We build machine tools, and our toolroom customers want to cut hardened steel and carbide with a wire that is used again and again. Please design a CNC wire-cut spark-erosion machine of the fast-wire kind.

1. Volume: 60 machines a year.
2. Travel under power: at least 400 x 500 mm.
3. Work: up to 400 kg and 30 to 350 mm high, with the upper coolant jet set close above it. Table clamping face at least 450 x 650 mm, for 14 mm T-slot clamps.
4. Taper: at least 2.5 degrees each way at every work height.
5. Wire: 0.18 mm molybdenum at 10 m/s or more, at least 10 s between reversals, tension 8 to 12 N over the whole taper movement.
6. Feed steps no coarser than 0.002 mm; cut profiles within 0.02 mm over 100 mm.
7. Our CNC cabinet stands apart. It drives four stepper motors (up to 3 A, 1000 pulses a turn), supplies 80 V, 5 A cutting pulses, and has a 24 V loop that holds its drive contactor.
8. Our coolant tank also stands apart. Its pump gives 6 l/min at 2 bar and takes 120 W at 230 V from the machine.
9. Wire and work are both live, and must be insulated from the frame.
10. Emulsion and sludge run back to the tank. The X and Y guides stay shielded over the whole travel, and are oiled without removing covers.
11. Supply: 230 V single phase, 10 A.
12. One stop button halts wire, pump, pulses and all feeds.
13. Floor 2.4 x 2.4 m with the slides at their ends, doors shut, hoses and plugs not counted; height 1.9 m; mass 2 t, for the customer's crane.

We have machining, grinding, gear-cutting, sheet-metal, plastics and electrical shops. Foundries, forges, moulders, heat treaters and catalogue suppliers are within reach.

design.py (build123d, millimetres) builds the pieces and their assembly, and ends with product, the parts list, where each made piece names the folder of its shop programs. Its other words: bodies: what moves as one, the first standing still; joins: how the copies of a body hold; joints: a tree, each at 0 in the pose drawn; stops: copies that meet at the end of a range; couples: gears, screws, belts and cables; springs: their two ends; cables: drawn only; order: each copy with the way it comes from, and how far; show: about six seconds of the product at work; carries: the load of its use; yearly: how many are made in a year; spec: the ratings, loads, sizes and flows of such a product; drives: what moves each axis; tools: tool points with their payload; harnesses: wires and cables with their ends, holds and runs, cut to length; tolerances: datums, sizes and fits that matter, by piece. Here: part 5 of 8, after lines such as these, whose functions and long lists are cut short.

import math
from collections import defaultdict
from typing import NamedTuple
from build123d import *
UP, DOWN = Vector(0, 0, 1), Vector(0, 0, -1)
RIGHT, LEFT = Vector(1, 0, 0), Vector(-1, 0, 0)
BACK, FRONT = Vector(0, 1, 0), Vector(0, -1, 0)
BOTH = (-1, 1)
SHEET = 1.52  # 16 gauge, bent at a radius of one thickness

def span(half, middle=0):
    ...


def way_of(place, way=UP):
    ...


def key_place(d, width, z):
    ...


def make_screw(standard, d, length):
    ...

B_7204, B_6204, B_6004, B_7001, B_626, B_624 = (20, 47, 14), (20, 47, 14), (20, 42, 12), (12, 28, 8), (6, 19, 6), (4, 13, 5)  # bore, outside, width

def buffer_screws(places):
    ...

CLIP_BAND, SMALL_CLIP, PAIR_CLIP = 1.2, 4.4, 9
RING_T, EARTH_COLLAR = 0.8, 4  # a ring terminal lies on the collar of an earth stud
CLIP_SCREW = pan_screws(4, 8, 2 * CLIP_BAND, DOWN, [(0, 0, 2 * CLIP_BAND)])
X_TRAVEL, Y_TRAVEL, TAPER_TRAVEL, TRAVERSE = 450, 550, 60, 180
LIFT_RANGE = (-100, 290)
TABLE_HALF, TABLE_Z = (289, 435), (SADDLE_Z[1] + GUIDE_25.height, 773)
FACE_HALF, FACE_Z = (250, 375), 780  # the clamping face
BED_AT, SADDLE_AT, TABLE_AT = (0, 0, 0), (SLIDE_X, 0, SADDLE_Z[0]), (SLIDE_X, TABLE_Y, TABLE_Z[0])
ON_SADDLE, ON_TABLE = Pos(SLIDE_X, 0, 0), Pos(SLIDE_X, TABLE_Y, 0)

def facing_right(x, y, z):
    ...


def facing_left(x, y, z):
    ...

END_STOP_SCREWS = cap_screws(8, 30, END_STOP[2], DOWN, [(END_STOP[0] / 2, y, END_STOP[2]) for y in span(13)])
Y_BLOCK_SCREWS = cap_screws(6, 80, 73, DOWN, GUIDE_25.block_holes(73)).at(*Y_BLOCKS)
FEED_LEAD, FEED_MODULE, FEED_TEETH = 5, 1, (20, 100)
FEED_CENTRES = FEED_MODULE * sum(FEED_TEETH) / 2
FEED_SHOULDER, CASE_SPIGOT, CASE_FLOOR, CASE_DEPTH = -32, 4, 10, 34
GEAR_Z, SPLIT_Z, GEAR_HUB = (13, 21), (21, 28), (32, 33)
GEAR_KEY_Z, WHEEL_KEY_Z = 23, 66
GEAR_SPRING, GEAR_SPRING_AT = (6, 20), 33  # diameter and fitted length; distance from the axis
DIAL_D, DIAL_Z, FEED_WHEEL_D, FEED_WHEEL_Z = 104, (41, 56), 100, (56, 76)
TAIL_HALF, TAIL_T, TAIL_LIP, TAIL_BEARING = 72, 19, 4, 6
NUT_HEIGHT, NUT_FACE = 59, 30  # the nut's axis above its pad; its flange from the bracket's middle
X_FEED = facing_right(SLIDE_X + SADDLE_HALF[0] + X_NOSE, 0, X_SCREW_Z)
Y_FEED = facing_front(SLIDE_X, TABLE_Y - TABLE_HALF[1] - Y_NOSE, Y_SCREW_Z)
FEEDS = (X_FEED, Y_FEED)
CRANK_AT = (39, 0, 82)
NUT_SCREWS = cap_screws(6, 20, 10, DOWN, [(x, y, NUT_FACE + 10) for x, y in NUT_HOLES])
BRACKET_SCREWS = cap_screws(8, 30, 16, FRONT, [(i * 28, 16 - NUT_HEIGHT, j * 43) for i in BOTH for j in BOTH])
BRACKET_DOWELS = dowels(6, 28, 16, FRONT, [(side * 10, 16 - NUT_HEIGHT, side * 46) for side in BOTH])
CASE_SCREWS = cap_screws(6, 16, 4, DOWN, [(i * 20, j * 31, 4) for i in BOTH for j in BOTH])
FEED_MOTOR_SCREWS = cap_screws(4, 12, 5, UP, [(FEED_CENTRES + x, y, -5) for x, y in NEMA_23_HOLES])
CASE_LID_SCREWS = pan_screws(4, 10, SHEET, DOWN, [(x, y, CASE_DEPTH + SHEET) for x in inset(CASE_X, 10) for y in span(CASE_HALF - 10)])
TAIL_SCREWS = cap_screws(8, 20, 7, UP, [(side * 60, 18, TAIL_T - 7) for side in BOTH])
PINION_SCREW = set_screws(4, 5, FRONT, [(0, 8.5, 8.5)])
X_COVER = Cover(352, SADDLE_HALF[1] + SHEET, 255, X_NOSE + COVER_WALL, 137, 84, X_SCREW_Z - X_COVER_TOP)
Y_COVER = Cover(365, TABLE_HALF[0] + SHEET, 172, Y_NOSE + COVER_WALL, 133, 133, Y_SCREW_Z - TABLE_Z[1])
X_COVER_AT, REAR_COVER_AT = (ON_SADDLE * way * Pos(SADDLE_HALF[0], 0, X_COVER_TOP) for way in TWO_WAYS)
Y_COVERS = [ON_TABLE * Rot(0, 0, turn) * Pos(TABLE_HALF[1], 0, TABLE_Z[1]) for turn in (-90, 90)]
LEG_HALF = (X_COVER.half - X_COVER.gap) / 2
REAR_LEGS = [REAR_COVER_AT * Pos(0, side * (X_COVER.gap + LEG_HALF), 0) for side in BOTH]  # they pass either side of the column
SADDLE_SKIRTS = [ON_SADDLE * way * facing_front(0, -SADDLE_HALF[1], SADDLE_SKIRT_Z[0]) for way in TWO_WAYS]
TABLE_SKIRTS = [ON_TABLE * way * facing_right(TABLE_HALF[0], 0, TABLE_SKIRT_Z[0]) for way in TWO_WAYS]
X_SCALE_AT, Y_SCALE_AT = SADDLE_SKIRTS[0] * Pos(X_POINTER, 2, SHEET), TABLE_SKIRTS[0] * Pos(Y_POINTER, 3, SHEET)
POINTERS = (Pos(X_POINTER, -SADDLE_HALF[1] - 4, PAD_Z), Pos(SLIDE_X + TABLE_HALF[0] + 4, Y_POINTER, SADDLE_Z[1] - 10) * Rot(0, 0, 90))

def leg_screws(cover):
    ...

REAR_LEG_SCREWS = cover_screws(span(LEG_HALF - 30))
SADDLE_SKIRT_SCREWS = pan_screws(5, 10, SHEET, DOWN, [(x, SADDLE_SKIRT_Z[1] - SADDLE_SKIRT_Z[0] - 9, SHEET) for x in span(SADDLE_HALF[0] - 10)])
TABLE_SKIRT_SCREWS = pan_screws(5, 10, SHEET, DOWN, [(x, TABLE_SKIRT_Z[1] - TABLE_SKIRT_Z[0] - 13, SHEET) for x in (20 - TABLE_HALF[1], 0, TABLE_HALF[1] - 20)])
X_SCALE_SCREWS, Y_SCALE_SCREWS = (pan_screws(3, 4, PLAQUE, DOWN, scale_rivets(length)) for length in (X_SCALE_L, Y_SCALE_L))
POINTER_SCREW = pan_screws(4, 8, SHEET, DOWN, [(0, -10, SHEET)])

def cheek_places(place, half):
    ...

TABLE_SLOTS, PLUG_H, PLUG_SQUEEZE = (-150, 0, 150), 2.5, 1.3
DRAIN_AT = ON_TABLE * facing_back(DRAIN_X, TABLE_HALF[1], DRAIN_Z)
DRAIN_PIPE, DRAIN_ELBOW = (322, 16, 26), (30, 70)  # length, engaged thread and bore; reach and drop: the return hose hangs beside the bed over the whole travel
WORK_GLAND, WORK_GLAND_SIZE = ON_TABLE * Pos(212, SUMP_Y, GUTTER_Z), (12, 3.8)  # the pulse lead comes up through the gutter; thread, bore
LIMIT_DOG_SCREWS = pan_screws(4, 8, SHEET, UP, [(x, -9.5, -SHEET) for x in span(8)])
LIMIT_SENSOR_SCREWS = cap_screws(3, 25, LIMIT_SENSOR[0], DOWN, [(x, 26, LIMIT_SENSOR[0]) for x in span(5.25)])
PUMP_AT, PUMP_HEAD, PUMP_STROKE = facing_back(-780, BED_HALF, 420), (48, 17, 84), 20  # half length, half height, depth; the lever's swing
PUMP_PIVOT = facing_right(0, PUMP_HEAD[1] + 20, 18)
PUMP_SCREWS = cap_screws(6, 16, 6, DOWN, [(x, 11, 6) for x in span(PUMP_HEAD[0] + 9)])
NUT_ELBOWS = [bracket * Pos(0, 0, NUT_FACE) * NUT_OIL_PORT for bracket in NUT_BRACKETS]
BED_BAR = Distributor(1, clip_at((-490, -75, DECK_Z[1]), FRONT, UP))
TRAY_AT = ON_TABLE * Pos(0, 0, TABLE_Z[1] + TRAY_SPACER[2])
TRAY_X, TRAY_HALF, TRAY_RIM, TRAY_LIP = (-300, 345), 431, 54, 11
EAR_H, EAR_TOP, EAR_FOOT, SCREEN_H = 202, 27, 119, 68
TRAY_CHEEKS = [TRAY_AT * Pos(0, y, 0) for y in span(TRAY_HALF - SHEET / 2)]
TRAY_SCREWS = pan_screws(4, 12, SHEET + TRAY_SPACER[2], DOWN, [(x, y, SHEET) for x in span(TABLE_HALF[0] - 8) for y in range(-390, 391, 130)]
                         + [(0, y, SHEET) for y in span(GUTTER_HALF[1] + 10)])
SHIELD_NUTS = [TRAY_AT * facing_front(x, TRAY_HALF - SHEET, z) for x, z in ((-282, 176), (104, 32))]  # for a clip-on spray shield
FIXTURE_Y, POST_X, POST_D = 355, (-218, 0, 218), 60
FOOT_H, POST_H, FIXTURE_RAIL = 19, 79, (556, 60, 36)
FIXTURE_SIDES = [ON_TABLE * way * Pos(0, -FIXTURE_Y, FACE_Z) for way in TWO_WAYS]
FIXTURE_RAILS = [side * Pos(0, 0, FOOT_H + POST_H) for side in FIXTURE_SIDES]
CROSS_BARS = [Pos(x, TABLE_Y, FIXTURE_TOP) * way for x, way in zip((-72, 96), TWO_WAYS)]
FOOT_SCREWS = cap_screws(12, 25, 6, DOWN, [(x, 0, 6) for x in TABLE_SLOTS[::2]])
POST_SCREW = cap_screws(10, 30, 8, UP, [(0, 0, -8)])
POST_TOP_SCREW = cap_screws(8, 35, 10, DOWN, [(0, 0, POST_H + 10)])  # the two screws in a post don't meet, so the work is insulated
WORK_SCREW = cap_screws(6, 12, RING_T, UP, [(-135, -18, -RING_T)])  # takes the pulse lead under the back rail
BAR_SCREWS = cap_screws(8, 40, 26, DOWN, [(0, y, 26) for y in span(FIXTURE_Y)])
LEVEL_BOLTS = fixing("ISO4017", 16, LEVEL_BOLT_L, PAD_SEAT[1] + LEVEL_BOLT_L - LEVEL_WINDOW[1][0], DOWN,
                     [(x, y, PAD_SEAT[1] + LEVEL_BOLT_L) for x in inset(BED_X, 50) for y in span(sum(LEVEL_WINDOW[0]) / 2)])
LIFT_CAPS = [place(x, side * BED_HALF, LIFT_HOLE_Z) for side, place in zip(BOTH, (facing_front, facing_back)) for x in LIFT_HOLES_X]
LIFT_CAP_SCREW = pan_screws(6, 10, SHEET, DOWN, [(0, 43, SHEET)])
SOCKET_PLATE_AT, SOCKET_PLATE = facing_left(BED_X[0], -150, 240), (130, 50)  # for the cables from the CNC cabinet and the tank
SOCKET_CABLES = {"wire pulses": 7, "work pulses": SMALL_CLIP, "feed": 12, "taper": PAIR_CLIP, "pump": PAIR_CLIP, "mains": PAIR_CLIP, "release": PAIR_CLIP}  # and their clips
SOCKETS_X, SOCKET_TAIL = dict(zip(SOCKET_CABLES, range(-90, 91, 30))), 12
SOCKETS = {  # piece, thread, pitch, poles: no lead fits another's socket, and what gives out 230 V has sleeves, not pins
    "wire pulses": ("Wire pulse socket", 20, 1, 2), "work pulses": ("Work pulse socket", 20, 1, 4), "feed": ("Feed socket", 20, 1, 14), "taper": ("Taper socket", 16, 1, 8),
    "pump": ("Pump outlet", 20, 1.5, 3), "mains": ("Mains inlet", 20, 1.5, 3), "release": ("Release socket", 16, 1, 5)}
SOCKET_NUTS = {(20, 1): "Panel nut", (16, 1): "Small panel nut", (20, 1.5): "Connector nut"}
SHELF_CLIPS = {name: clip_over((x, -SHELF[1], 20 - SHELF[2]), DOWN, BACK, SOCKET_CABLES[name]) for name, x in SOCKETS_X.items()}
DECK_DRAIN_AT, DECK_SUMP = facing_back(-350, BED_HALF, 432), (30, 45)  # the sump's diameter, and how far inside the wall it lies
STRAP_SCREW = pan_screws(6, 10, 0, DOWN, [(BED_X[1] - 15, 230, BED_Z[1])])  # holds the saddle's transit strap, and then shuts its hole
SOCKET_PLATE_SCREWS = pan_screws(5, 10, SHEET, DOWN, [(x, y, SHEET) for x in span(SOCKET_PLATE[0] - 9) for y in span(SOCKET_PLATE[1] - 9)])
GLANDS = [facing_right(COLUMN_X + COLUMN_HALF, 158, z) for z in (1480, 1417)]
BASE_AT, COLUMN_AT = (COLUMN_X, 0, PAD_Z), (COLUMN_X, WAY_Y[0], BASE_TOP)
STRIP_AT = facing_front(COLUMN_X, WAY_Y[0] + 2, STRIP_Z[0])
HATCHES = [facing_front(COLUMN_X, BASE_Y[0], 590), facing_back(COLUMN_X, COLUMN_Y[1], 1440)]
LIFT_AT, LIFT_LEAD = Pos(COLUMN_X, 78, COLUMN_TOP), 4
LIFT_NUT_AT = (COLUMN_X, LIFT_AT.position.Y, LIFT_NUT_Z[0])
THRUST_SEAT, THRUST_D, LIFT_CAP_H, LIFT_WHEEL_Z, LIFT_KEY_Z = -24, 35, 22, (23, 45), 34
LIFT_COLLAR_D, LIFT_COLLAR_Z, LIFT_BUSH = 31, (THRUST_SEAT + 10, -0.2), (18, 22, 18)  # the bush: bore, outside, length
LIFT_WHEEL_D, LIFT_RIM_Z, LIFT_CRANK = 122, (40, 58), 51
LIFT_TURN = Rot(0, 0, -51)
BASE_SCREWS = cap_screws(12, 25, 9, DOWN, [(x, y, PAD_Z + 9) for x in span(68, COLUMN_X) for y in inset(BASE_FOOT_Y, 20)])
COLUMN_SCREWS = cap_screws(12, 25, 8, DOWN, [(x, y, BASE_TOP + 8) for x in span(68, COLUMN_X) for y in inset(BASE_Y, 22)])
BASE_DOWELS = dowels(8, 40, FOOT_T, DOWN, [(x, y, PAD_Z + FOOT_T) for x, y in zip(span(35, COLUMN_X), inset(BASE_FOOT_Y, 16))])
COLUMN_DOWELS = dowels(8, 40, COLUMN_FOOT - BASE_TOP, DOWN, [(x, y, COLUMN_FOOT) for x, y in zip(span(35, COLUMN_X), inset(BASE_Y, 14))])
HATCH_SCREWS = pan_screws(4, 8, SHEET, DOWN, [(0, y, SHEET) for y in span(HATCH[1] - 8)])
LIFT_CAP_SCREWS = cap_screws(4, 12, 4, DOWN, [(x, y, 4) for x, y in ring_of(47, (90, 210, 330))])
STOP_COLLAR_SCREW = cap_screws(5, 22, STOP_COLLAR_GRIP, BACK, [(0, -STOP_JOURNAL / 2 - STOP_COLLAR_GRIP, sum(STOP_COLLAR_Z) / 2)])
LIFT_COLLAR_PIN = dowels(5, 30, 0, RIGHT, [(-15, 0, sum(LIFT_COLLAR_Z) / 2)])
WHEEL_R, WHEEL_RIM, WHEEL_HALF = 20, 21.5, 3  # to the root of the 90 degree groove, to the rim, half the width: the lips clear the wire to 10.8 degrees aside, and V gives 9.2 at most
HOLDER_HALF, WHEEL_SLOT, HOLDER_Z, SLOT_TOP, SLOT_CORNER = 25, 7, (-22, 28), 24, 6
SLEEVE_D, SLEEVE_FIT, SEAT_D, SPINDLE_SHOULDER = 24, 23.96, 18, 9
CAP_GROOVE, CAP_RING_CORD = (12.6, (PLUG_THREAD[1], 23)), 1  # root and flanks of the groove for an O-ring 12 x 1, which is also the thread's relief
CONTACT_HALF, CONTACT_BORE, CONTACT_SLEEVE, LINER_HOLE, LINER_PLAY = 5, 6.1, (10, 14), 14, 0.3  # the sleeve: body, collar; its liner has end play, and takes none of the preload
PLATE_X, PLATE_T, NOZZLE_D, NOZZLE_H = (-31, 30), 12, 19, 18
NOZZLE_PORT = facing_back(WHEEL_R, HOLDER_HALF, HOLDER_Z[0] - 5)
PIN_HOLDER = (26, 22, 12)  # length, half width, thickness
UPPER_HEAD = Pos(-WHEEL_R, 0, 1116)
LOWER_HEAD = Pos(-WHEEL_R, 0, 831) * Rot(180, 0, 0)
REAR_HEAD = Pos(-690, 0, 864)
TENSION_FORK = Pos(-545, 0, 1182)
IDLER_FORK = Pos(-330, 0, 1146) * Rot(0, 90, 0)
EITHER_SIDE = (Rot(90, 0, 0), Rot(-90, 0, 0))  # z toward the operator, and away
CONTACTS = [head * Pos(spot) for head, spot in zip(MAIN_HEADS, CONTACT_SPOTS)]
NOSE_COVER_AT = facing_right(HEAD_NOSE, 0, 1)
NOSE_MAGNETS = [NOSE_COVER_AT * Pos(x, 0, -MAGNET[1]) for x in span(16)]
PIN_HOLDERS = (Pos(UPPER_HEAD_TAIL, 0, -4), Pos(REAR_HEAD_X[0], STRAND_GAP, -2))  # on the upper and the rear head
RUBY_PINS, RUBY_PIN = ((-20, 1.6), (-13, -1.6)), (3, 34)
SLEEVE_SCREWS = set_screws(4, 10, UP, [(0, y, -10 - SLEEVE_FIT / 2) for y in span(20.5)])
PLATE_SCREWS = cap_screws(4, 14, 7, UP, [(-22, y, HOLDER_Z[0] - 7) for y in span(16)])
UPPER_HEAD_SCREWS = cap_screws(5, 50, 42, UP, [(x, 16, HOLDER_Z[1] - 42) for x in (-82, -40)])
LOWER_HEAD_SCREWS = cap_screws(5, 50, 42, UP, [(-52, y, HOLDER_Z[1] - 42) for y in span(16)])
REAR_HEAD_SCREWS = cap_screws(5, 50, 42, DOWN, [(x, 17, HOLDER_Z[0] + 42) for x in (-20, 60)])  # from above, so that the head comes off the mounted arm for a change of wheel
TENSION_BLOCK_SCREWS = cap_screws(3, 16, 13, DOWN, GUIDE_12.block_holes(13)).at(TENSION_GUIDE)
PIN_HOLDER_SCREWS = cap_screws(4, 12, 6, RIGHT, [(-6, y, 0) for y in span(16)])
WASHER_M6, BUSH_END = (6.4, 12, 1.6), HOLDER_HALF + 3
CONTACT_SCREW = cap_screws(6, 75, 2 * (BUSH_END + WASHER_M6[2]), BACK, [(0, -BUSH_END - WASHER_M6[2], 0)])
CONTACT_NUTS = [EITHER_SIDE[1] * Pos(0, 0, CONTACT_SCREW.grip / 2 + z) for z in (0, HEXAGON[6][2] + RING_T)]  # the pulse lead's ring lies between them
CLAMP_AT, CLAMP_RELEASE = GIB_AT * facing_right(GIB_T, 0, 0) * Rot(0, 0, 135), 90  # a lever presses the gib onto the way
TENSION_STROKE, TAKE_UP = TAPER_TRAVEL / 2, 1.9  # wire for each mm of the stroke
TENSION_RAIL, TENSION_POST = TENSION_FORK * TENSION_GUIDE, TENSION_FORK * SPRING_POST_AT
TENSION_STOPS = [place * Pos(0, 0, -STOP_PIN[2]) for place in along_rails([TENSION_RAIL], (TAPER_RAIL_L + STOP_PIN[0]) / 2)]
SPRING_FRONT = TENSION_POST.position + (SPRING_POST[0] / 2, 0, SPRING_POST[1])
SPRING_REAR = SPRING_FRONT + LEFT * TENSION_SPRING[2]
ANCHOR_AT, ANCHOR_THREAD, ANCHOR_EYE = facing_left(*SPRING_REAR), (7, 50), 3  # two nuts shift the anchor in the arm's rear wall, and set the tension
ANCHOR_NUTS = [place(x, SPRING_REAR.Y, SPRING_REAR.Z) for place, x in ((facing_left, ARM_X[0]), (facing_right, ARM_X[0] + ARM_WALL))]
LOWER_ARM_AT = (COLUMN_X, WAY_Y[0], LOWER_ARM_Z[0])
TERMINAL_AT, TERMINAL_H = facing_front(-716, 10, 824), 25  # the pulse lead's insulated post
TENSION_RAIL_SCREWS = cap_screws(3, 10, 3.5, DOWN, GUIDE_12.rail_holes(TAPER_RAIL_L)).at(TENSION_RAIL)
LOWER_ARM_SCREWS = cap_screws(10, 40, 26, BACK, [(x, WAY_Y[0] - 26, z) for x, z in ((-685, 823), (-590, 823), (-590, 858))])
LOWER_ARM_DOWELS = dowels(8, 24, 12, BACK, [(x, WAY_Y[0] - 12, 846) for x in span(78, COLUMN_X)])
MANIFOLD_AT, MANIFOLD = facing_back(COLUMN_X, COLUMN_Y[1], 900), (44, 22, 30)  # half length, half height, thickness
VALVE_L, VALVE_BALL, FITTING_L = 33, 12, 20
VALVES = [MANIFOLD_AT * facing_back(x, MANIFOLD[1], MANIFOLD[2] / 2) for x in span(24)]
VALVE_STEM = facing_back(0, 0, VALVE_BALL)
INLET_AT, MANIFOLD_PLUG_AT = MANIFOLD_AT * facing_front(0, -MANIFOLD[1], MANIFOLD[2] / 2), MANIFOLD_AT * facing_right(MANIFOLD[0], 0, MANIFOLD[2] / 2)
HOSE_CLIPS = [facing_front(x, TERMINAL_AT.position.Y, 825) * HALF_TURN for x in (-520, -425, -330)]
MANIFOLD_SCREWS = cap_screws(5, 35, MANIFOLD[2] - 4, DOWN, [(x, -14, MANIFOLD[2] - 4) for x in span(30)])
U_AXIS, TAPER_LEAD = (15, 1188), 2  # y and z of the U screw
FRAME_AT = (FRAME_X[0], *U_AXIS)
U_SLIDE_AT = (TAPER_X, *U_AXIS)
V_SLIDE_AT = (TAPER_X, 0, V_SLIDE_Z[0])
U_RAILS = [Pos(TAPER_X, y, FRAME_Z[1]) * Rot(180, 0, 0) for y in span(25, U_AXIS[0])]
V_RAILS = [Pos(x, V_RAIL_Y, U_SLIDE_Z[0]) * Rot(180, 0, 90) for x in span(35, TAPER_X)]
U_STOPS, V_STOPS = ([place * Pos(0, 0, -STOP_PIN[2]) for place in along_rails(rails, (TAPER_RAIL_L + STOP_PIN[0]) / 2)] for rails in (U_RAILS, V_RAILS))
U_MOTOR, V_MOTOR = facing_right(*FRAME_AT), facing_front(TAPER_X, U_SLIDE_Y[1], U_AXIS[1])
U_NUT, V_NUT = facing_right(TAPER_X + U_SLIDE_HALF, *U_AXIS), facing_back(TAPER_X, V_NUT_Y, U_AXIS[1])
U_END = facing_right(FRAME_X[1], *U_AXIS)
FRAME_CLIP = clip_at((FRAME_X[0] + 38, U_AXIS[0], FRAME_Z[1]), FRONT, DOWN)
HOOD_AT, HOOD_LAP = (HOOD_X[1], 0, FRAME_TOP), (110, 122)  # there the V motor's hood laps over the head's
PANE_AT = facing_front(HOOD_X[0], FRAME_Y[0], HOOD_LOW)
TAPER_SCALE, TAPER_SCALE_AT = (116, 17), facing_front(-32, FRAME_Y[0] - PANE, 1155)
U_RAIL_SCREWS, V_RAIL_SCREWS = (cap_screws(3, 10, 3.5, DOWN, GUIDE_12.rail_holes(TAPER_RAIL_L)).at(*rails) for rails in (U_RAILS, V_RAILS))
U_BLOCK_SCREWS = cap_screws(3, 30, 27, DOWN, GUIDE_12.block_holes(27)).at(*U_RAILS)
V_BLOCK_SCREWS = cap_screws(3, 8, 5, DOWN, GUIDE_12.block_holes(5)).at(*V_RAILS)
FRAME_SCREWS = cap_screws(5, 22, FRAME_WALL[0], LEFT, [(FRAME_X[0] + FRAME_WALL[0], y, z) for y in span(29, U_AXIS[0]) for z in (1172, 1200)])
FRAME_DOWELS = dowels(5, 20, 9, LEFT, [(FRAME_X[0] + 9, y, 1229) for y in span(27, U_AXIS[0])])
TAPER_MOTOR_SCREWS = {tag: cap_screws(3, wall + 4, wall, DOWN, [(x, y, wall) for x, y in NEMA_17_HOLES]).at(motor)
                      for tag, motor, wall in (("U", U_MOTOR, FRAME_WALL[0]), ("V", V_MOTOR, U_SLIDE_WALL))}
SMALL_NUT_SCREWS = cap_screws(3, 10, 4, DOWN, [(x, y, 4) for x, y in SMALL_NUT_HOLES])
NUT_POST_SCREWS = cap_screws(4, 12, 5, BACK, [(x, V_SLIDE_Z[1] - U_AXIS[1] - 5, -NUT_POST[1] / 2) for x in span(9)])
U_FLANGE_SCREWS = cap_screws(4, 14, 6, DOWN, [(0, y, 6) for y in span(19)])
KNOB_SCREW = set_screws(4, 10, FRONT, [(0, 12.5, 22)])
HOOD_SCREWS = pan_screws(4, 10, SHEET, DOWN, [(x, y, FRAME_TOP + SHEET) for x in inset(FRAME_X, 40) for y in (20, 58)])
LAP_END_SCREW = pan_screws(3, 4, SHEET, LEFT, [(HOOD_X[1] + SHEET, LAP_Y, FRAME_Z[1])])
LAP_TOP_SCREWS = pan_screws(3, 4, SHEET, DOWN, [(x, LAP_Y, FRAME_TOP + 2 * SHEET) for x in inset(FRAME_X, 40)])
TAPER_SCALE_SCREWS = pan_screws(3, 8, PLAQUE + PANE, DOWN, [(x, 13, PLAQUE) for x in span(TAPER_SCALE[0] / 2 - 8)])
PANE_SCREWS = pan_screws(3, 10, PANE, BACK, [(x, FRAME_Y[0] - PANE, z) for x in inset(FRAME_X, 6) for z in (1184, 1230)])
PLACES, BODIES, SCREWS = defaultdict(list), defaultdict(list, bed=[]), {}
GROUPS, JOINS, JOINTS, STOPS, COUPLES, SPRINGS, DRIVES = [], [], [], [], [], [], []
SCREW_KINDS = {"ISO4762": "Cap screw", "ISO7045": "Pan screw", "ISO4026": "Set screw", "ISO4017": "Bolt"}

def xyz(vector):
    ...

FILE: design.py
def on(body, name, *places):
    """Copies of a piece that move with a body."""
    copies = [f"{name}-{len(PLACES[name]) + k + 1}" for k in range(len(places))]
    PLACES[name] += places
    BODIES[body] += copies
    return copies


def bearing(name, housing_body, shaft_body, place, shaft, seat=()):
    """Its inner ring is pressed onto the shaft, and its outer ring into the seat if one is named."""
    return join("press", on(housing_body, f"Bearing {name} outer ring", place), *seat) + join("press", on(shaft_body, f"Bearing {name} inner ring", place), shaft)


def keys(body, size, shaft, *places):
    return join("press", on(body, f"Key {size}", *places), shaft)


def put(copies, *moves, **more):
    """A step of the order; the moves lead from the copies' place outward."""
    if len(moves) > 1:
        more["path"] = [xyz(move) for move in moves]
    elif moves:
        more.update({"from": xyz(moves[0].normalized()), "travel": round(moves[0].length, 1)})
    return [{"put": copies, **more}]


def put_each(body, name, places, travel):
    """Copies that each come along their own z."""
    return [step for place in places for step in put(on(body, name, place), way_of(place) * travel)]


def group(name, *steps):
    GROUPS.append({"group": name, "steps": sum(steps, [])})
    return [f"@{name}"]


def screw_in(body, screws, *then):
    name = f"{SCREW_KINDS[screws.standard]} M{screws.d}x{screws.length}"
    SCREWS[name], by_way = screws[:3], defaultdict(list)
    for place in screws.places(sense=-1):
        by_way[tuple(xyz(way_of(place)))].append(place)
    return [step for way, places in by_way.items() for step in put(on(body, name, *places), Vector(way) * (screws.length + 1), *then)]


def fit_clips(body, d, *places):
    return put(on(body, f"P-clip {d:.0f}", *places), way_of(places[0]) * 70) + screw_in(body, CLIP_SCREW.at(*places))


def pin(body, pins, *copies):
    """Dowels, shared evenly between the copies that they locate."""
    pinned = on(body, f"Dowel {pins.d}x{pins.length}", *pins.places())
    for k, dowel in enumerate(pinned):
        join("press", [dowel], copies[k * len(copies) // len(pinned)])
    return put(pinned, pins.spots[0][1] * -(pins.length + 5))


def copy_at(name, place):
    return f"{name}-{PLACES[name].index(place) + 1}"


def join(how, copies, *others):
    JOINS.extend([copy, other, how] for copy in copies for other in others)
    return copies


def joint(kind, name, base, body, at, axis, limits=None, **more):
    JOINTS.append({"name": name, "type": kind, "on": base, "moves": body, "at": xyz(at), "axis": xyz(axis), **({"range": list(limits)} if limits else {}), **more})


def turns(body, base, place, limits=None, **more):
    joint("hinge", body, base, body, place.position, way_of(place), limits, **more)


def stop(name, at, *copies):
    STOPS.append({"joint": name, "at": at, "between": list(copies)})


def couple(follower, driver, ratio, *copies, **more):
    COUPLES.append({"follows": follower, "drive": driver, "ratio": ratio, "between": list(copies), **more})


def drive(name, motor, rated, peak, speed):
    DRIVES.append({"joint": name, "by": motor, "rated": round(rated, 2), "peak": round(peak, 2), "speed": speed, "brake": False})


def placed(name, piece=None):
    piece = piece or make_screw(*SCREWS[name])
    return [place * piece for place in PLACES[name]]


# ---------------------------------------------------------------- order: bed, saddle and table

FEED_TORQUE, TAPER_TORQUE, RUNNING_SHARE, DRUM_TORQUE, DRUM_RPM = 1.9, 0.26, 0.35, 2.58, 1370  # N m; a running stepper gives a share of its holding torque


def thrust(torque, lead, efficiency):
    return 2000 * math.pi * torque * efficiency / lead


def fit_bed():
    pads = on("bed", "Levelling pad", *[Pos(seat.X, seat.Y, 0) for seat, _ in LEVEL_BOLTS.spots])
    sockets = []
    for name, (piece, d, pitch, _) in SOCKETS.items():
        place = SOCKET_PLATE_AT * Pos(SOCKETS_X[name], 0, SHEET)
        sockets += put(on("bed", piece, place), LEFT * 20) + put(on("bed", SOCKET_NUTS[d, pitch], place * Pos(0, 0, -SHEET - 3)), RIGHT * 20)
    plate = group("socket plate", put(on("bed", "Socket plate", SOCKET_PLATE_AT)), put(join("weld", on("bed", "Socket shelf", SOCKET_PLATE_AT), "Socket plate-1"), RIGHT * 20),
                  sockets, *[fit_clips("bed", d, SOCKET_PLATE_AT * SHELF_CLIPS[name]) for name, d in SOCKET_CABLES.items()],
                  put(on("bed", "Nut M4", *CLIP_SCREW.at(*SHELF_CLIPS.values()).at(SOCKET_PLATE_AT).places(CLIP_SCREW.grip + SHEET)), DOWN * 40))
    levelling = []
    for k, (spot, out) in enumerate(zip(LEVEL_BOLTS.spots, (LEFT, LEFT, RIGHT, RIGHT)), 1):
        bolt = LEVEL_BOLTS._replace(spots=[spot])
        jack = group(f"levelling bolt {k}", screw_in("bed", bolt), put(on("bed", "Thin nut M16", *bolt.places(bolt.grip, -1)), DOWN * 50))
        levelling += put(jack, UP * (bolt.length - bolt.grip + 1), out * 80)
    return (put(pads) + put(join("rests", on("bed", "Bed", Pos(BED_AT)), *pads), UP * 50) + levelling + put(plate, LEFT * 130)
            + screw_in("bed", SOCKET_PLATE_SCREWS.at(SOCKET_PLATE_AT)) + put_each("bed", "Lifting cap", LIFT_CAPS, 20) + screw_in("bed", LIFT_CAP_SCREW.at(*LIFT_CAPS)))


def fit_distributor(body, bar):
    return put_each(body, f"Oil distributor {bar.ways}", [bar.place], 30) + screw_in(body, bar.screws())


def fit_deck(body, sensor, clips):
    """What lies under a slide: its limit sensor, and the clips of the oil tubes and the sensor's lead."""
    return put_each(body, "Limit sensor", [sensor], 30) + screw_in(body, LIMIT_SENSOR_SCREWS.at(sensor)) + fit_clips(body, SMALL_CLIP, *clips)


def fit_underside(body, oiling, loop_clip, dogs):
    return (fit_distributor(body, oiling.bar) + fit_clips(body, SMALL_CLIP, loop_clip, *oiling.clips(*BOTH))
            + put(on(body, "Limit dog", *dogs), DOWN * 20) + screw_in(body, LIMIT_DOG_SCREWS.at(*dogs)))


def fit_block_elbows(body, oiling):
    return put_each(body, "Oil elbow", [oiling.elbow(end, side) for end in BOTH for side in BOTH], 10)


def fit_oil_pump():
    head, tank, lever = on("bed", "Oil pump head", PUMP_AT), on("bed", "Oil pump tank", PUMP_AT), on("oil pump", "Oil pump lever", PUMP_AT)
    turns("oil pump", "bed", PUMP_AT * PUMP_PIVOT, (-PUMP_STROKE, 0), holds_by=lever + head)  # the lever doesn't stay set: the pump's own spring brings it back
    return (put(head + tank + lever, BACK * 30) + screw_in("bed", PUMP_SCREWS.at(PUMP_AT)) + fit_distributor("bed", BED_BAR)
            + put_each("bed", "Deck drain tail", [DECK_DRAIN_AT], 20) + screw_in("bed", STRAP_SCREW))


def fit_buffers(base, places):
    ends = on(base, "Buffer", *places)
    return ends, put(ends, UP * 50) + screw_in(base, buffer_screws(places))


def fit_end_stops(base, places):
    ends, steps = [], []
    for place in places:
        bar = on(base, "End stop", place)
        ends += join("glue", on(base, "Buffer pad", place * facing_left(0, 0, 0)), *bar)
        steps += put(group(bar[0].lower(), put(bar), put(ends[-1:], way_of(place, LEFT) * 10)), UP * 50)
    return ends, steps + screw_in(base, END_STOP_SCREWS.at(*places))


def fit_guides(axis, base, body, limits, names, rails, blocks, rail_screws, stops, fit_stops=fit_end_stops):
    """Two rails with two blocks and two stops each."""
    runners, (ends, last_steps) = on(body, names[1], *blocks), fit_stops(base, stops)
    joint("slide", axis, base, body, blocks[0].position, way_of(rails[0], RIGHT), limits)
    for limit, runner, end in zip(limits, runners, ends):
        stop(axis, limit, runner, end)
    return put(on(base, names[0], *rails), UP * 50) + screw_in(base, rail_screws) + put(runners, stops[1].position - stops[0].position) + last_steps


def fit_slide(tag, base, slide, casting, block_screws, feed, tail, bracket):
    """The slide goes over the end of its screw; then come bearings, gear case, gears and tail plate."""
    axis, shaft, rotor, out = f"{tag} axis", f"{tag} screw", f"{tag} rotor", way_of(feed)
    motor_at = feed * Pos(FEED_CENTRES, 0, 0)
    ball_screw = on(shaft, f"{tag} ball screw", feed) + on(base, f"{tag} ball nut", bracket * Pos(0, 0, NUT_FACE))
    motor = on(slide, "Feed motor case", motor_at) + on(rotor, "Feed motor shaft", motor_at)
    pinion, gear = on(rotor, "Feed pinion", motor_at), on(shaft, "Feed gear", feed)
    springs = [feed * facing_right(-GEAR_SPRING[1] / 2, y, GEAR_Z[1]) for y in span(GEAR_SPRING_AT)]
    case = group(f"{tag} gear case", put(motor), put(pinion, out * 30), screw_in(rotor, PINION_SCREW.at(motor_at)), put(on(slide, "Gear case", feed), out * 40),
                 screw_in(slide, FEED_MOTOR_SCREWS.at(feed)))
    gears = group(f"{tag} gears", put(gear), put(on(shaft, "Gear spring", *springs), out * 20), put(on(shaft, "Split gear", feed), out * 20),
                  put(join("snap", on(shaft, "Gear circlip", feed * Pos(0, 0, SPLIT_Z[1] + 0.05)), *gear), out * 20))
    turns(shaft, slide, feed)
    turns(rotor, slide, motor_at)
    couple(shaft, axis, 360 / FEED_LEAD * (out.X + out.Y), *ball_screw, unit=True)
    couple(rotor, shaft, -FEED_TEETH[1] / FEED_TEETH[0], *pinion, *gear)
    peak = thrust(FEED_TORQUE * FEED_TEETH[1] / FEED_TEETH[0], FEED_LEAD, 0.8)
    drive(axis, motor, peak * RUNNING_SHARE, peak, 10)
    return (put(on(base, "Nut bracket", bracket), UP * 80) + screw_in(base, BRACKET_SCREWS.at(bracket)) + pin(base, BRACKET_DOWELS.at(bracket), copy_at("Nut bracket", bracket))
            + put(ball_screw, out * 600) + screw_in(base, NUT_SCREWS.at(bracket)) + put_each(base, "Oil elbow", [NUT_ELBOWS[FEEDS.index(feed)]], 10)
            + put(casting, out * 220, UP * 150) + screw_in(slide, block_screws)
            + put(bearing("7204", slide, shaft, feed * Pos(0, 0, FEED_SHOULDER), ball_screw[0]), out * 130)
            + put(bearing("7204", slide, shaft, feed * Pos(0, 0, FEED_SHOULDER + B_7204[2]), ball_screw[0]), out * 130)
            + put(on(shaft, "Lock nut M20", feed * Pos(0, 0, -CASE_SPIGOT)), out * 100) + put(keys(shaft, "5x16", ball_screw[0], feed * key_place(17, 5, GEAR_KEY_Z)), UP * 60)
            + put(case, out * 170) + screw_in(slide, CASE_SCREWS.at(feed)) + put(gears, out * 80)
            + put(on(slide, "Gear lid", feed * Pos(0, 0, CASE_DEPTH)), out * 60) + screw_in(slide, CASE_LID_SCREWS.at(feed))
            + put(bearing("6004", slide, shaft, tail * Pos(0, 0, TAIL_BEARING), ball_screw[0]), out * -30)
            + put(join("snap", on(shaft, "Tail circlip", tail * Pos(0, 0, TAIL_BEARING - 1.25)), ball_screw[0]), out * -20)
            + put(on(slide, "Tail plate", tail), out * -30) + screw_in(slide, TAIL_SCREWS.at(tail), out * -20, UP * 150))


def fit_cover(body, name, place, half, screws, top, cheek, fork=None):
    sheet, drop = on(body, top, place), {"saddle": 90, "table": 122}[body]
    cheeks = join("weld", on(body, cheek, *cheek_places(place, half)), *sheet)
    inner = put(join("weld", on(body, fork, place), *sheet), DOWN * 150) if fork else []
    return put(group(name, put(sheet), put(cheeks, DOWN * 150), inner), UP * 160) + screw_in(body, screws.at(place), way_of(place, RIGHT) * 200, DOWN * drop, way_of(place, RIGHT) * 200)


def fit_handwheel(body, name, shaft, place, key_z, top, crank):
    out = way_of(place)
    key = place * key_place(14, 5, key_z)
    return (put(keys(body, "5x16", shaft, key), way_of(key) * 60) + put(on(body, name, place), out * 40) + put(on(body, "Washer M10", place * Pos(0, 0, top)), out * 20)
            + put(on(body, "Dome nut M10", place * Pos(0, 0, top + 2)), out * 20) + put(on(body, "Crank handle", place * Pos(crank)), out * 20))


def fit_way_covers():
    steps = fit_cover("saddle", "X cover", X_COVER_AT, X_COVER.half, leg_screws(X_COVER), "X cover top", "X cover cheek", "X cover fork")
    for side, leg, cover, fork in zip(("first", "second"), REAR_LEGS, Y_COVERS, ("Y cover fork", "Y drain fork")):
        steps += fit_cover("saddle", f"{side} rear cover", leg, LEG_HALF, REAR_LEG_SCREWS, "Rear cover top", "Rear cover cheek")
        steps += fit_cover("table", f"{side} Y cover", cover, Y_COVER.half, leg_screws(Y_COVER), "Y cover top", "Y cover cheek", fork)
    for tag, base, slide, feed, skirts, skirt_screws, scale, scale_screws, pointer in (
            ("X", "bed", "saddle", X_FEED, SADDLE_SKIRTS, SADDLE_SKIRT_SCREWS, X_SCALE_AT, X_SCALE_SCREWS, POINTERS[0]),
            ("Y", "saddle", "table", Y_FEED, TABLE_SKIRTS, TABLE_SKIRT_SCREWS, Y_SCALE_AT, Y_SCALE_SCREWS, POINTERS[1])):
        steps += (put_each(slide, f"{slide.capitalize()} skirt", skirts, 20) + screw_in(slide, skirt_screws.at(*skirts))
                  + put_each(slide, f"{tag} scale", [scale], 20) + screw_in(slide, scale_screws.at(scale))
                  + put(on(base, "Pointer", pointer), UP * 50) + screw_in(base, POINTER_SCREW.at(pointer), UP * 15, way_of(pointer, FRONT) * 200)
                  + put_each(f"{tag} screw", "Dial", [feed], 60) + fit_handwheel(f"{tag} screw", "Feed handwheel", f"{tag} ball screw-1", feed, WHEEL_KEY_Z, FEED_WHEEL_Z[1], CRANK_AT))
    return steps


def fit_tray():
    tray = on("table", "Tray", TRAY_AT)
    cheeks, screen = join("weld", on("table", "Tray cheek", *TRAY_CHEEKS), *tray), on("table", "Tray screen", TRAY_AT * Pos(TRAY_X[0], 0, EAR_H))
    join("weld", cheeks, *screen)
    weldment = group("tray", put(tray), put(cheeks[:1], FRONT * 20), put(cheeks[1:], BACK * 20), put(screen, UP * 90),
                     put(join("weld", on("table", "Weld nut", *SHIELD_NUTS), cheeks[1]), FRONT * 20))
    return (put(on("table", "Tray gasket", ON_TABLE * Pos(0, 0, TABLE_Z[1])), UP * 20) + put(on("table", "Tray spacer", *TRAY_SCREWS.at(TRAY_AT).places(SHEET)), UP * 20)
            + put(weldment, UP * 20) + screw_in("table", TRAY_SCREWS.at(TRAY_AT), UP * 60, RIGHT * 60, UP * 160)
            + put_each("table", "Drain pipe", [DRAIN_AT], 150) + put_each("table", "Drain tail", [DRAIN_AT * Pos(0, 0, DRAIN_PIPE[0])], 30)
            + put_each("table", "Gland M12", [WORK_GLAND], 100)
            + put(join("press", on("table", "Counterbore plug", *[Pos(seat.X, seat.Y, FACE_Z - PLUG_H) for seat, _ in Y_BLOCK_SCREWS.spots]), "Table-1"), UP * 20))


def fit_fixture():
    steps = []
    for name, side, rail in zip(("front", "back"), FIXTURE_SIDES, FIXTURE_RAILS):
        posts = [side * Pos(x, 0, FOOT_H) for x in POST_X]
        foot = group(f"{name} fixture foot", put(on("table", "Fixture foot", side)), put(on("table", "Fixture post", *posts), UP * 20), screw_in("table", POST_SCREW.at(*posts)))
        steps += (put(on("table", "T-nut 14", *[side * Pos(seat.X, 0, -14) for seat, _ in FOOT_SCREWS.spots]), way_of(side, FRONT) * 36, UP * 80)
                  + put(foot, UP * 60) + screw_in("table", FOOT_SCREWS.at(side)) + put(on("table", "Fixture rail", rail), RIGHT * 600) + screw_in("table", POST_TOP_SCREW.at(*posts)))
    steps += screw_in("table", WORK_SCREW.at(FIXTURE_RAILS[1]), BACK * 100)
    for bar in CROSS_BARS:
        steps += put(on("table", "T-nut 10", *[bar * Pos(0, y, -10) * Rot(0, 0, 90) for y in span(FIXTURE_Y)]), RIGHT * 330)
    return steps + put(on("table", "Cross bar", *CROSS_BARS), UP * 40) + screw_in("table", BAR_SCREWS.at(*CROSS_BARS))

# ---------------------------------------------------------------- order: column, arms and heads

def fit_wheel(name, base, holder, place, cap="Seat plug"):
    """A holder with its wheel. The wheel set is pressed together on the bench and laid in; the seats slide over its bearings from both sides."""
    axle, sides = place * EITHER_SIDE[1], [place * side for side in EITHER_SIDE]
    wheel = on(name, "Idler wheel" if place == IDLER_FORK else "Guide wheel", axle)
    spindle = join("press", on(name, "Wheel spindle", axle), *wheel)
    wheel_set, seats = put(wheel) + put(spindle, way_of(axle) * 45), []
    for side in sides:
        out, seat = way_of(side) * 25, on(base, "Bearing seat", side)
        wheel_set += put(join("press", on(name, "Wheel flinger", side), *spindle), out) + put(bearing("624", base, name, side * Pos(0, 0, SPINDLE_SHOULDER), *spindle), out)
        seats += put(group(seat[0].lower(), put(seat), put(join("press", on(base, "Wheel sleeve", side), *seat), out)), out)
    joint("hinge", name, base, name, place.position, BACK)
    return (put(on(base, holder, place)) + put(group(f"{name} set", wheel_set), way_of(place, DOWN) * 50) + seats + screw_in(base, SLEEVE_SCREWS.at(place))
            + [step for side in sides for step in fit_cap(base, cap, side)])


def fit_cap(body, name, side):
    cap, ring = on(body, name, side), on(body, "Cap ring", side * Pos(0, 0, sum(CAP_GROOVE[1]) / 2))
    return put(group(cap[0].lower(), put(cap), put(ring, way_of(side) * -10)), way_of(side) * 15)


def fit_ruby_pins(body, place):
    holder = on(body, "Pin holder", place)
    pins = on(body, "Ruby pin", *[place * Pos(x, y, -PIN_HOLDER[2] / 2) for x, y in RUBY_PINS])
    return put(holder, LEFT * 20) + screw_in(body, PIN_HOLDER_SCREWS.at(place)) + put(join("glue", pins, *holder), UP * 40)


def fit_main_head(name, body, head, contact):
    steps = fit_wheel(f"{name} wheel", body, f"{name.capitalize()} head", head, "Wheel cap")
    below, behind = way_of(head, DOWN), way_of(head, BACK)
    front, back = (contact * side for side in EITHER_SIDE)
    steps += put(on(body, "Contact washer", front), below * 50) + put(on(body, "Carbide contact", front * Pos(0, 0, -CONTACT_HALF)), below * 50)
    steps += put_each(body, "Contact bush", [front], 25) + put_each(body, "Washer M6", [front * Pos(0, 0, BUSH_END)], 15)
    steps += put_each(body, "Sleeve liner", [back], 25) + put_each(body, "Contact sleeve", [back], 30)
    plate = group(f"{name} nozzle plate", put(on(body, "Nozzle plate", head * Pos(0, 0, HOLDER_Z[0]))), put_each(body, "Nozzle core", [head * Pos(WHEEL_R, 0, HOLDER_Z[0])], 20))
    return (steps + screw_in(body, CONTACT_SCREW.at(contact)) + put_each(body, "Nut M6", [contact * nut for nut in CONTACT_NUTS], 20)
            + put(plate, below * 20) + screw_in(body, PLATE_SCREWS.at(head))
            + put(on(body, "Nozzle", head * Pos(WHEEL_R, 0, HOLDER_Z[0] - PLATE_T)), below * 10)
            + put(on(body, "Push elbow", head * NOZZLE_PORT), behind * 15))


def fit_column():
    column = on("bed", "Column", Pos(COLUMN_AT))
    nut, screw = on("arm", "Lift nut", Pos(LIFT_NUT_AT)), on("lift screw", "Lift screw", LIFT_AT * LIFT_TURN)
    end_stop = on("lift screw", "Stop collar", LIFT_AT)
    seat = LIFT_AT * Pos(0, 0, THRUST_SEAT)
    collar, cap = on("lift screw", "Lift collar", LIFT_AT * LIFT_TURN), on("bed", "Lift cap", LIFT_AT)
    spindle = group("lift screw", put(screw), put(collar, UP * 80), pin("lift screw", LIFT_COLLAR_PIN.at(LIFT_AT * LIFT_TURN), *collar))
    journal = group("lift cap", put(cap), put(join("press", on("bed", "Lift bush", LIFT_AT * Pos(0, 0, LIFT_CAP_H - LIFT_BUSH[2])), *cap), UP * 25))
    joint("slide", "lift", "bed", "arm", LIFT_NUT_AT, UP, LIFT_RANGE, holds_by=screw + nut, after={"arm clamp": CLAMP_RELEASE})
    turns("lift screw", "bed", LIFT_AT)
    couple("lift screw", "lift", -360 / LIFT_LEAD, *screw, *nut)
    stop("lift", LIFT_RANGE[0], *nut, *end_stop)
    stop("lift", LIFT_RANGE[1], *nut, *column)
    return (put(on("bed", "Column base", Pos(BASE_AT)), UP * 200) + screw_in("bed", BASE_SCREWS) + pin("bed", BASE_DOWELS, "Column base-1")
            + put(column, UP * 50) + screw_in("bed", COLUMN_SCREWS) + pin("bed", COLUMN_DOWELS, *column)
            + put_each("bed", "Hatch", HATCHES, 20) + screw_in("bed", HATCH_SCREWS.at(*HATCHES))
            + put_each("bed", "Gland M25", GLANDS[:1], 20) + put_each("bed", "Gland M20", GLANDS[1:], 20)
            + put(nut, FRONT * 60) + put(on("bed", "Thrust bearing race", seat) + on("lift screw", "Thrust bearing washer", seat * Pos(0, 0, 7)), UP * 30)
            + put(spindle, UP * 535) + put(end_stop, DOWN * 20, FRONT * 50) + screw_in("lift screw", STOP_COLLAR_SCREW.at(LIFT_AT))
            + put(journal, UP * 60) + screw_in("bed", LIFT_CAP_SCREWS.at(LIFT_AT))
            + fit_handwheel("lift screw", "Lift handwheel", *screw, LIFT_AT * LIFT_TURN, LIFT_KEY_Z, LIFT_WHEEL_Z[1], (LIFT_CRANK, 0, LIFT_RIM_Z[1]))
            + put(join("glue", on("bed", "Height scale", STRIP_AT), *column), FRONT * 20))


def fit_manifold():
    steps = put(on("bed", "Manifold", MANIFOLD_AT)) + put_each("bed", "Manifold plug", [MANIFOLD_PLUG_AT], 15) + put_each("bed", "Inlet tail", [INLET_AT], 15)
    for name, valve in zip(("upper valve", "lower valve"), VALVES):
        steps += put(on("bed", "Valve body", valve) + on(name, "Valve handle", valve * VALVE_STEM), UP * 15) + put_each("bed", "Push fitting", [valve * Pos(0, 0, VALVE_L)], 15)
        turns(name, "bed", valve * VALVE_STEM, (-90, 0))
    return put(group("manifold", steps), BACK * 30) + screw_in("bed", MANIFOLD_SCREWS.at(MANIFOLD_AT))


def fit_lower_arm():
    head = group("lower head", fit_main_head("lower", "bed", LOWER_HEAD, CONTACTS[1]))
    rear = group("rear head", fit_wheel("lower rear wheel", "bed", "Rear head", REAR_HEAD, "Rear wheel cap"), fit_ruby_pins("bed", REAR_HEAD * PIN_HOLDERS[1]))
    arm = group("lower arm", put(on("bed", "Lower arm", Pos(LOWER_ARM_AT))), put(head, UP * 90), screw_in("bed", LOWER_HEAD_SCREWS.at(LOWER_HEAD)),
                put_each("bed", "Terminal post", [TERMINAL_AT], 50), put_each("bed", "Nut M6", [TERMINAL_AT * Pos(0, 0, TERMINAL_H + RING_T)], 20),
                fit_clips("bed", PAIR_CLIP, *HOSE_CLIPS))
    return (pin("bed", LOWER_ARM_DOWELS, "Column-1") + put(arm, FRONT * 100, LEFT * 420) + screw_in("bed", LOWER_ARM_SCREWS)
            + put(rear, FRONT * 70) + screw_in("bed", REAR_HEAD_SCREWS.at(REAR_HEAD), UP * 12, FRONT * 100))


def fit_taper_guides(tag, base, rails, screws, pins, holder):
    axis, slide, along = f"{tag} axis", f"{tag} slide", {"U": RIGHT, "V": BACK}[tag]
    blocks, ends = on(slide, "Block 12", *rails), join("press", on(base, "Stop pin", *pins), holder)
    joint("slide", axis, base, slide, rails[0].position, along, span(TAPER_TRAVEL / 2))
    for limit, end in zip(span(TAPER_TRAVEL / 2), ends if tag == "U" else ends[1::-1]):
        stop(axis, limit, blocks[0], end)
    return put(on(base, "Taper rail", *rails), DOWN * 70) + screw_in(base, screws) + put(blocks, along * 80, DOWN * 70) + put(ends, DOWN * 70)


def fit_taper_drive(tag, base, motor_at, nut_at, nut_way):
    axis, shaft, slide, along = f"{tag} axis", f"{tag} screw", f"{tag} slide", way_of(motor_at)
    motor, nut = on(base, f"{tag} motor case", motor_at) + on(shaft, f"{tag} motor screw", motor_at), on(slide, f"{tag} ball nut", nut_at)
    turns(shaft, base, motor_at)
    couple(shaft, axis, -360 / TAPER_LEAD * (along.X + along.Y), motor[1], *nut, unit=True)
    peak = thrust(TAPER_TORQUE, TAPER_LEAD, 0.9)
    drive(axis, motor, peak * RUNNING_SHARE, peak, 5)
    return (put(nut, way_of(nut_at) * 15, nut_way * 70) + screw_in(slide, SMALL_NUT_SCREWS.at(nut_at)) + put(motor, along * -330)
            + screw_in(base, TAPER_MOTOR_SCREWS[tag], along * 5, nut_way * 70))


def fit_taper_head():
    frame, u_slide = on("arm", "Taper frame", Pos(FRAME_AT)), on("U slide", "U slide", Pos(U_SLIDE_AT))
    u_guides = fit_taper_guides("U", "arm", U_RAILS, U_RAIL_SCREWS, U_STOPS, *frame)
    cross = group("U slide", put(u_slide), fit_taper_guides("V", "U slide", V_RAILS, V_RAIL_SCREWS, V_STOPS, *u_slide))
    plate = group("V slide", put(on("V slide", "V slide", Pos(V_SLIDE_AT))), put(on("V slide", "Nut post", V_NUT), UP * 20), screw_in("V slide", NUT_POST_SCREWS.at(V_NUT)))
    magnets = join("glue", on("V slide", "Cover magnet", *[UPPER_HEAD * magnet for magnet in NOSE_MAGNETS]), "Upper head-1")
    head = group("upper head", fit_main_head("upper", "V slide", UPPER_HEAD, CONTACTS[0]), fit_ruby_pins("V slide", UPPER_HEAD * PIN_HOLDERS[0]), put(magnets, RIGHT * 10),
                 put(join("magnet", on("V slide", "Nose cover", UPPER_HEAD * NOSE_COVER_AT), *magnets), RIGHT * 10))
    unit = group("taper head", put(frame), fit_clips("arm", SMALL_CLIP, FRAME_CLIP), u_guides, put(cross, DOWN * 70), screw_in("U slide", U_BLOCK_SCREWS),
                 fit_taper_drive("U", "arm", U_MOTOR, U_NUT, DOWN),
                 put(bearing("626", "arm", "U screw", U_END * Pos(0, 0, -B_626[2]), "U motor screw-1"), RIGHT * 40),
                 put_each("arm", "U flange", [U_END], 40), screw_in("arm", U_FLANGE_SCREWS.at(U_END)),
                 put_each("U screw", "U knob", [U_END], 40), screw_in("U screw", KNOB_SCREW.at(U_END)),
                 put(plate, DOWN * 70), screw_in("V slide", V_BLOCK_SCREWS), fit_taper_drive("V", "U slide", V_MOTOR, V_NUT, UP),
                 put(head, DOWN * 30), screw_in("V slide", UPPER_HEAD_SCREWS.at(UPPER_HEAD)))
    scale_screws = TAPER_SCALE_SCREWS.at(TAPER_SCALE_AT)
    window = group("head window", put(on("arm", "Head window", PANE_AT)), put_each("arm", "Taper scale", [TAPER_SCALE_AT], 20), screw_in("arm", scale_screws),
                   put(on("arm", "Nut M3", *scale_screws.places(scale_screws.grip)), BACK * 10))
    return (pin("arm", FRAME_DOWELS, "Upper arm-1") + put(unit, RIGHT * 50) + screw_in("arm", FRAME_SCREWS, RIGHT * 5, FRONT * 120)
            + put(on("arm", "Head hood", Pos(HOOD_AT)), UP * 90) + screw_in("arm", HOOD_SCREWS) + put(window, FRONT * 20) + screw_in("arm", PANE_SCREWS)
            + put(on("arm", "Motor hood", Pos(HOOD_AT)), UP * 90) + screw_in("arm", LAP_TOP_SCREWS) + screw_in("arm", LAP_END_SCREW))


def fit_tensioner():
    runner, ends = on("tensioner", "Block 12", TENSION_RAIL), join("press", on("arm", "Stop pin", *TENSION_STOPS), "Upper arm-1")
    fork = group("tension fork", fit_wheel("tension wheel", "tensioner", "Tension fork", TENSION_FORK), put_each("tensioner", "Spring post", [TENSION_POST], 10))
    spring, anchor = on("arm", "Tension spring", facing_right(*SPRING_REAR)), on("arm", "Spring anchor", ANCHOR_AT)
    joint("slide", "tensioner", "arm", "tensioner", TENSION_RAIL.position, RIGHT, span(TENSION_STROKE), holds_by="load")
    for limit, end in zip(span(TENSION_STROKE), ends):
        stop("tensioner", limit, *runner, end)
    SPRINGS.append({"copy": spring[0], "from": ["arm", xyz(SPRING_REAR)], "to": ["tensioner", xyz(SPRING_FRONT)]})
    return (put_each("arm", "Taper rail", [TENSION_RAIL], 80) + screw_in("arm", TENSION_RAIL_SCREWS, FRONT * 70) + put(runner, RIGHT * 80, FRONT * 80) + put(ends, FRONT * 90)
            + put(fork, FRONT * 70) + screw_in("tensioner", TENSION_BLOCK_SCREWS.at(TENSION_FORK), FRONT * 60)
            + put(on("arm", "Nut M6", ANCHOR_NUTS[1]), RIGHT * 10, FRONT * 70) + put(spring, RIGHT * 2, UP * 5, FRONT * 80)
            + put(anchor, LEFT * 50, aside={spring[0]: xyz(RIGHT * 4)}) + put_each("arm", "Nut M6", ANCHOR_NUTS[:1], 20))
